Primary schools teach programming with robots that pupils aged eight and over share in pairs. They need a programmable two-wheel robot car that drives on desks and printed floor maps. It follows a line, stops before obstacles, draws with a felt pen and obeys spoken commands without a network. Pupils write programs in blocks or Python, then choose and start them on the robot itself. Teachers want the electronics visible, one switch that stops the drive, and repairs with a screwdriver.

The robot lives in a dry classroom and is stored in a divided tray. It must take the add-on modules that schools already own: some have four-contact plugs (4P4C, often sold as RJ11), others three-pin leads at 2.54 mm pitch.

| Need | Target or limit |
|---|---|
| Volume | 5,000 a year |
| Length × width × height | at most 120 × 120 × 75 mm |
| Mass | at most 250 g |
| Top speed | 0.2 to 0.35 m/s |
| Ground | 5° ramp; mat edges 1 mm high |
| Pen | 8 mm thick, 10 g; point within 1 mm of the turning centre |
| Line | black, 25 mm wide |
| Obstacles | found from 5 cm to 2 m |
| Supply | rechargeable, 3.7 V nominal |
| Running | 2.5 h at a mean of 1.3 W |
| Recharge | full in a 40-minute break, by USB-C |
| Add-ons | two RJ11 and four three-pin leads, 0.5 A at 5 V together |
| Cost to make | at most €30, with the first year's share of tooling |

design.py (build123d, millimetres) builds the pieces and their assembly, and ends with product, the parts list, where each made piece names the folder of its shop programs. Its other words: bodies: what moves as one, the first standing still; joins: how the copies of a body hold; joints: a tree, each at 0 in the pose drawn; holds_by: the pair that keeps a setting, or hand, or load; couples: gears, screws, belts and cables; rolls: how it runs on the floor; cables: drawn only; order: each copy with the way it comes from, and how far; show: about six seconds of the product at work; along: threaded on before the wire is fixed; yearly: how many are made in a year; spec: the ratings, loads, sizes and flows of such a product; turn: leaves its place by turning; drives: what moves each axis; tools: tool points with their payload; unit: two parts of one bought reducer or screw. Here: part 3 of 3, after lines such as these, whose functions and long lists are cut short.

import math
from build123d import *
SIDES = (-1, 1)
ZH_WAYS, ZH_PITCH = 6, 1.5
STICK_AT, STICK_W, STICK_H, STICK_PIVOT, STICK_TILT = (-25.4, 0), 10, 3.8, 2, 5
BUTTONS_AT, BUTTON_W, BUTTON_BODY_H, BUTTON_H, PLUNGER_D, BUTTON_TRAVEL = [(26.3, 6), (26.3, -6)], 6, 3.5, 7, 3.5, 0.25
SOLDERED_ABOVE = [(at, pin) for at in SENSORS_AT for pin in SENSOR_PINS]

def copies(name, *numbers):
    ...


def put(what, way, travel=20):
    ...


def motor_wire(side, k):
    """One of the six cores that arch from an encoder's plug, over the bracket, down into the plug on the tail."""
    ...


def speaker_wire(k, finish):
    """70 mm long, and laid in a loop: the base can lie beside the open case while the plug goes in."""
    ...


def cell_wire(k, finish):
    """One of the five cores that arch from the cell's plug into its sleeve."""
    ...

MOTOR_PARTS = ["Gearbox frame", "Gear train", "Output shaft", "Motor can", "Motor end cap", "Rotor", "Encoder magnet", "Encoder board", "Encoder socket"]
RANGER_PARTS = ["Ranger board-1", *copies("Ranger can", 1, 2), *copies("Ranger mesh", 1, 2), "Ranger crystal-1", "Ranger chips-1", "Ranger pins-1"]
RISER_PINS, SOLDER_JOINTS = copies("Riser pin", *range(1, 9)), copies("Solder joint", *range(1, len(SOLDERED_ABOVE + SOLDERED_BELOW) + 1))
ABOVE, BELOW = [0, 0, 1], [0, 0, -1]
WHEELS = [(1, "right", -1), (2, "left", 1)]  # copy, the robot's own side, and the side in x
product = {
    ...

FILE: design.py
    # Rails, with their peak currents
    #   VBUS   5 V, 2.4 A    the chassis's USB-C socket. The BQ25606 switching charger takes what the source offers (0.5 A from a computer),
    #                        serves the load first, and gives the cell up to 1 A (1 C) while its thermistor reads 0 to 43 C
    #   VBAT   3.7 V, 4 A    the pack, behind its own protection circuit, by two cores a pole
    #   VSYS   3.7 V, 4 A    from the charger, or with the cable out from the cell through a transistor; the full load takes 3.8 A from a cell at 3.3 V
    #   VSW    3.7 V, 4 A    behind the transistor that the slide switch works, which is the only stop, and cuts the drives
    #   +5V    5 V, 2.1 A    TPS55340 step-up converter, with a 7 A coil and two 3 A diodes
    #                        Full load 2.03 A: two stalled motors 0.42, LINK 0.75, +3V3 0.08, +5V_OUT 0.78
    #   +5V_OUT 5 V, 0.78 A  behind a BD2242G current limiter, which bears a short: jacks, ports and ranger
    #   LINK   4.6 V, 0.75 A through a diode and the riser header to the controller, whose programming cable so can't feed the motors
    #   +3V3   3.3 V         AP2112K, 0.08 A, for the chassis's STM32, encoders and sensors; AMS1117, 0.5 A, for the controller's ESP32 and display
    # Drives and sensors
    #   left, right motor    DRV8833C bridges A and B (0.7 A each; a stalled motor takes 0.21 A), cores 1 and 6 of its lead; the bridge brakes it by shorting
    #   left, right encoder  STM32 interrupt inputs, cores 2 to 5 of the same lead (3.3 V, A, B, ground)
    #   four line sensors    STM32 analogue inputs; infrared receiver: STM32 input; all soldered into the chassis board
    #   ranger               STM32 trigger output and echo input, through its four-way socket
    #   four ports           each on a 5 V tolerant STM32 pin, and through a divider on an analogue input; two jacks: two digital lines each
    #   cell's thermistor    the charger's input, by the middle core of the pack's lead
    #   both USB-C sockets   a TPD2E2U06 TVS array on the data lines, before the charger and before the serial converter
    #   speech chip          on 5 V; it reaches the 3.3 V ESP32 only through a diode with a pull-up (serial) and a capacitor (tones)
    #   controller           serial link, reset and boot through the riser header; display by its ribbon; speaker from the PAM8302 by two wires
    "cables": [*[motor_wire(s, k) for s in SIDES for k in range(ZH_WAYS)], speaker_wire(0, "black pvc"), speaker_wire(1, "red pvc"),
               *[cell_wire(k, f"{colour} pvc") for k, colour in enumerate(("red", "black", "white", "black", "red"))]],
    "order": [
        {"put": ["Chassis board-1"]},
        put(["USB socket-1", "USB tongue-1"], ABOVE),
        *[put([f"Jack-{k}", f"Jack contacts-{k}"], ABOVE) for k in (1, 2)],
        put([*copies("Motor socket", 1, 2), "Ranger socket-1", "Cell socket-1", *copies("Nut", 1, 2)], ABOVE),
        put(["Power switch-1", "Switch lever-1"], ABOVE),
        put(["Riser header-1", *RISER_PINS], ABOVE),
        put(["Infrared receiver-1", "Receiver leads-1"], ABOVE),
        *[put([f"Port housing-{k}", *copies("Port pin", 3 * k - 2, 3 * k - 1, 3 * k)], BELOW) for k in (1, 2, 3, 4)],
        *[put([f"Line sensor-{k}", f"Line sensor leads-{k}"], BELOW) for k in (1, 2, 3, 4)],
        put(SOLDER_JOINTS[:len(SOLDERED_ABOVE)], ABOVE, 5),
        put(SOLDER_JOINTS[len(SOLDERED_ABOVE):], BELOW, 5),
        put(copies("Jack label", 1, 2), ABOVE),
        put(["Caster holder-1"], BELOW),
        put(copies("Screw", 1, 2), BELOW),
        put(["Caster ball-1"], BELOW),
        put(["Pen guide-1", "Cell holder-1"], ABOVE),
        put(copies("Holder screw", 1, 2), BELOW),
        *[put([f"{part}-{k}" for part in MOTOR_PARTS], ABOVE) for k in (1, 2)],
        *[step for k, side, _ in WHEELS for step in (
            {"group": f"{side} bracket", "steps": [{"put": [f"Motor bracket-{k}"]}, put([f"Motor pad-{k}"], BELOW)]}, put([f"@{side} bracket"], ABOVE))],
        put(copies("Lock nut", 1, 2, 3, 4), ABOVE),
        put(copies("Bracket screw", 1, 2, 3, 4), BELOW),
        put(copies("Motor plug", 1, 2, 3, 4), ABOVE),
        *[step for k, side, s in WHEELS for step in (
            {"group": f"{side} wheel", "steps": [{"put": [f"Hub-{k}"]}, put([f"Tyre-{k}"], [s, 0, 0], 25)]}, put([f"@{side} wheel"], [s, 0, 0], 25))],
        put(["Cell-1"], ABOVE, 25),
        put(["Cell plug-1"], ABOVE),
        {"group": "controller", "steps": [
            {"put": ["Controller board-1"]},
            put(["USB socket-2", "USB tongue-2"], BELOW),
            put(["Ribbon socket-1", "Link socket-1", "Speaker socket-1"], BELOW),
            put(["Microphone-1"], ABOVE),
            put(["Joystick-1", "Joystick stem-1"], ABOVE),
            *[put([f"Button-{k}", f"Button plunger-{k}"], ABOVE) for k in (1, 2)],
            put(["Display-1", "Display screen-1", "Display ribbon-1"], ABOVE),  # the ribbon goes through its slot straight, and is plugged in before the display is stuck down
            put(["Joystick cap-1", *copies("Button cap", 1, 2)], ABOVE),
            put(["Upper frame-1"], ABOVE),
            put(["Lid-1"], ABOVE),
            put(["Lower frame-1"], BELOW),
            put(copies("Case spacer", 1, 2, 3, 4), BELOW),
            put(copies("Case screw", 1, 2, 3, 4), ABOVE),
            put(["Deep frame-1"], BELOW),
            {"group": "base", "steps": [
                {"put": ["Base plate-1"]},
                put(copies("Support", 1, 2, 3, 4), BELOW),
                put(copies("Support screw", 5, 6, 7, 8), ABOVE),
                put(["Speaker-1", "Speaker cone-1"], ABOVE)]},
            put(["Speaker plug-1"], [0, -1, 0], 6),  # on the speaker's long leads, while the base lies beside the open case
            put(["@base"], BELOW),
            put(copies("Base screw", 1, 2, 3, 4), BELOW)]},
        put(["@controller"], ABOVE, 30),
        put(copies("Support screw", 1, 2, 3, 4), BELOW),  # these four alone free the controller, and with it the cell
        {"group": "face", "steps": [{"put": RANGER_PARTS}, put(["Face card-1"], [0, -1, 0])]},
        put(["@face"], ABOVE, 40),
    ],
    "show": [
        {"move": {"joystick.tilt": STICK_TILT}, "seconds": 0.3},
        {"move": {"joystick.tilt": 0, "button A": BUTTON_TRAVEL}, "seconds": 0.3},
        {"light": True, "seconds": 0.3},
        {"move": {"button A": 0, "roll": 200}, "seconds": 2},
        {"move": {"roll": 120}, "seconds": 0.8},
        {"move": {"roll": 160}, "seconds": 0.5},
        {"move": {"roll": 0}, "seconds": 1.6},
        {"move": {"button B": BUTTON_TRAVEL}, "seconds": 0.2},
        {"move": {"button B": 0}, "seconds": 0.2},
    ],
    "spec": {"size": [107, 105, 64.5], "grams": 205, "volts": 3.7, "watts": 1.3, "run_hours": 2.5},
}
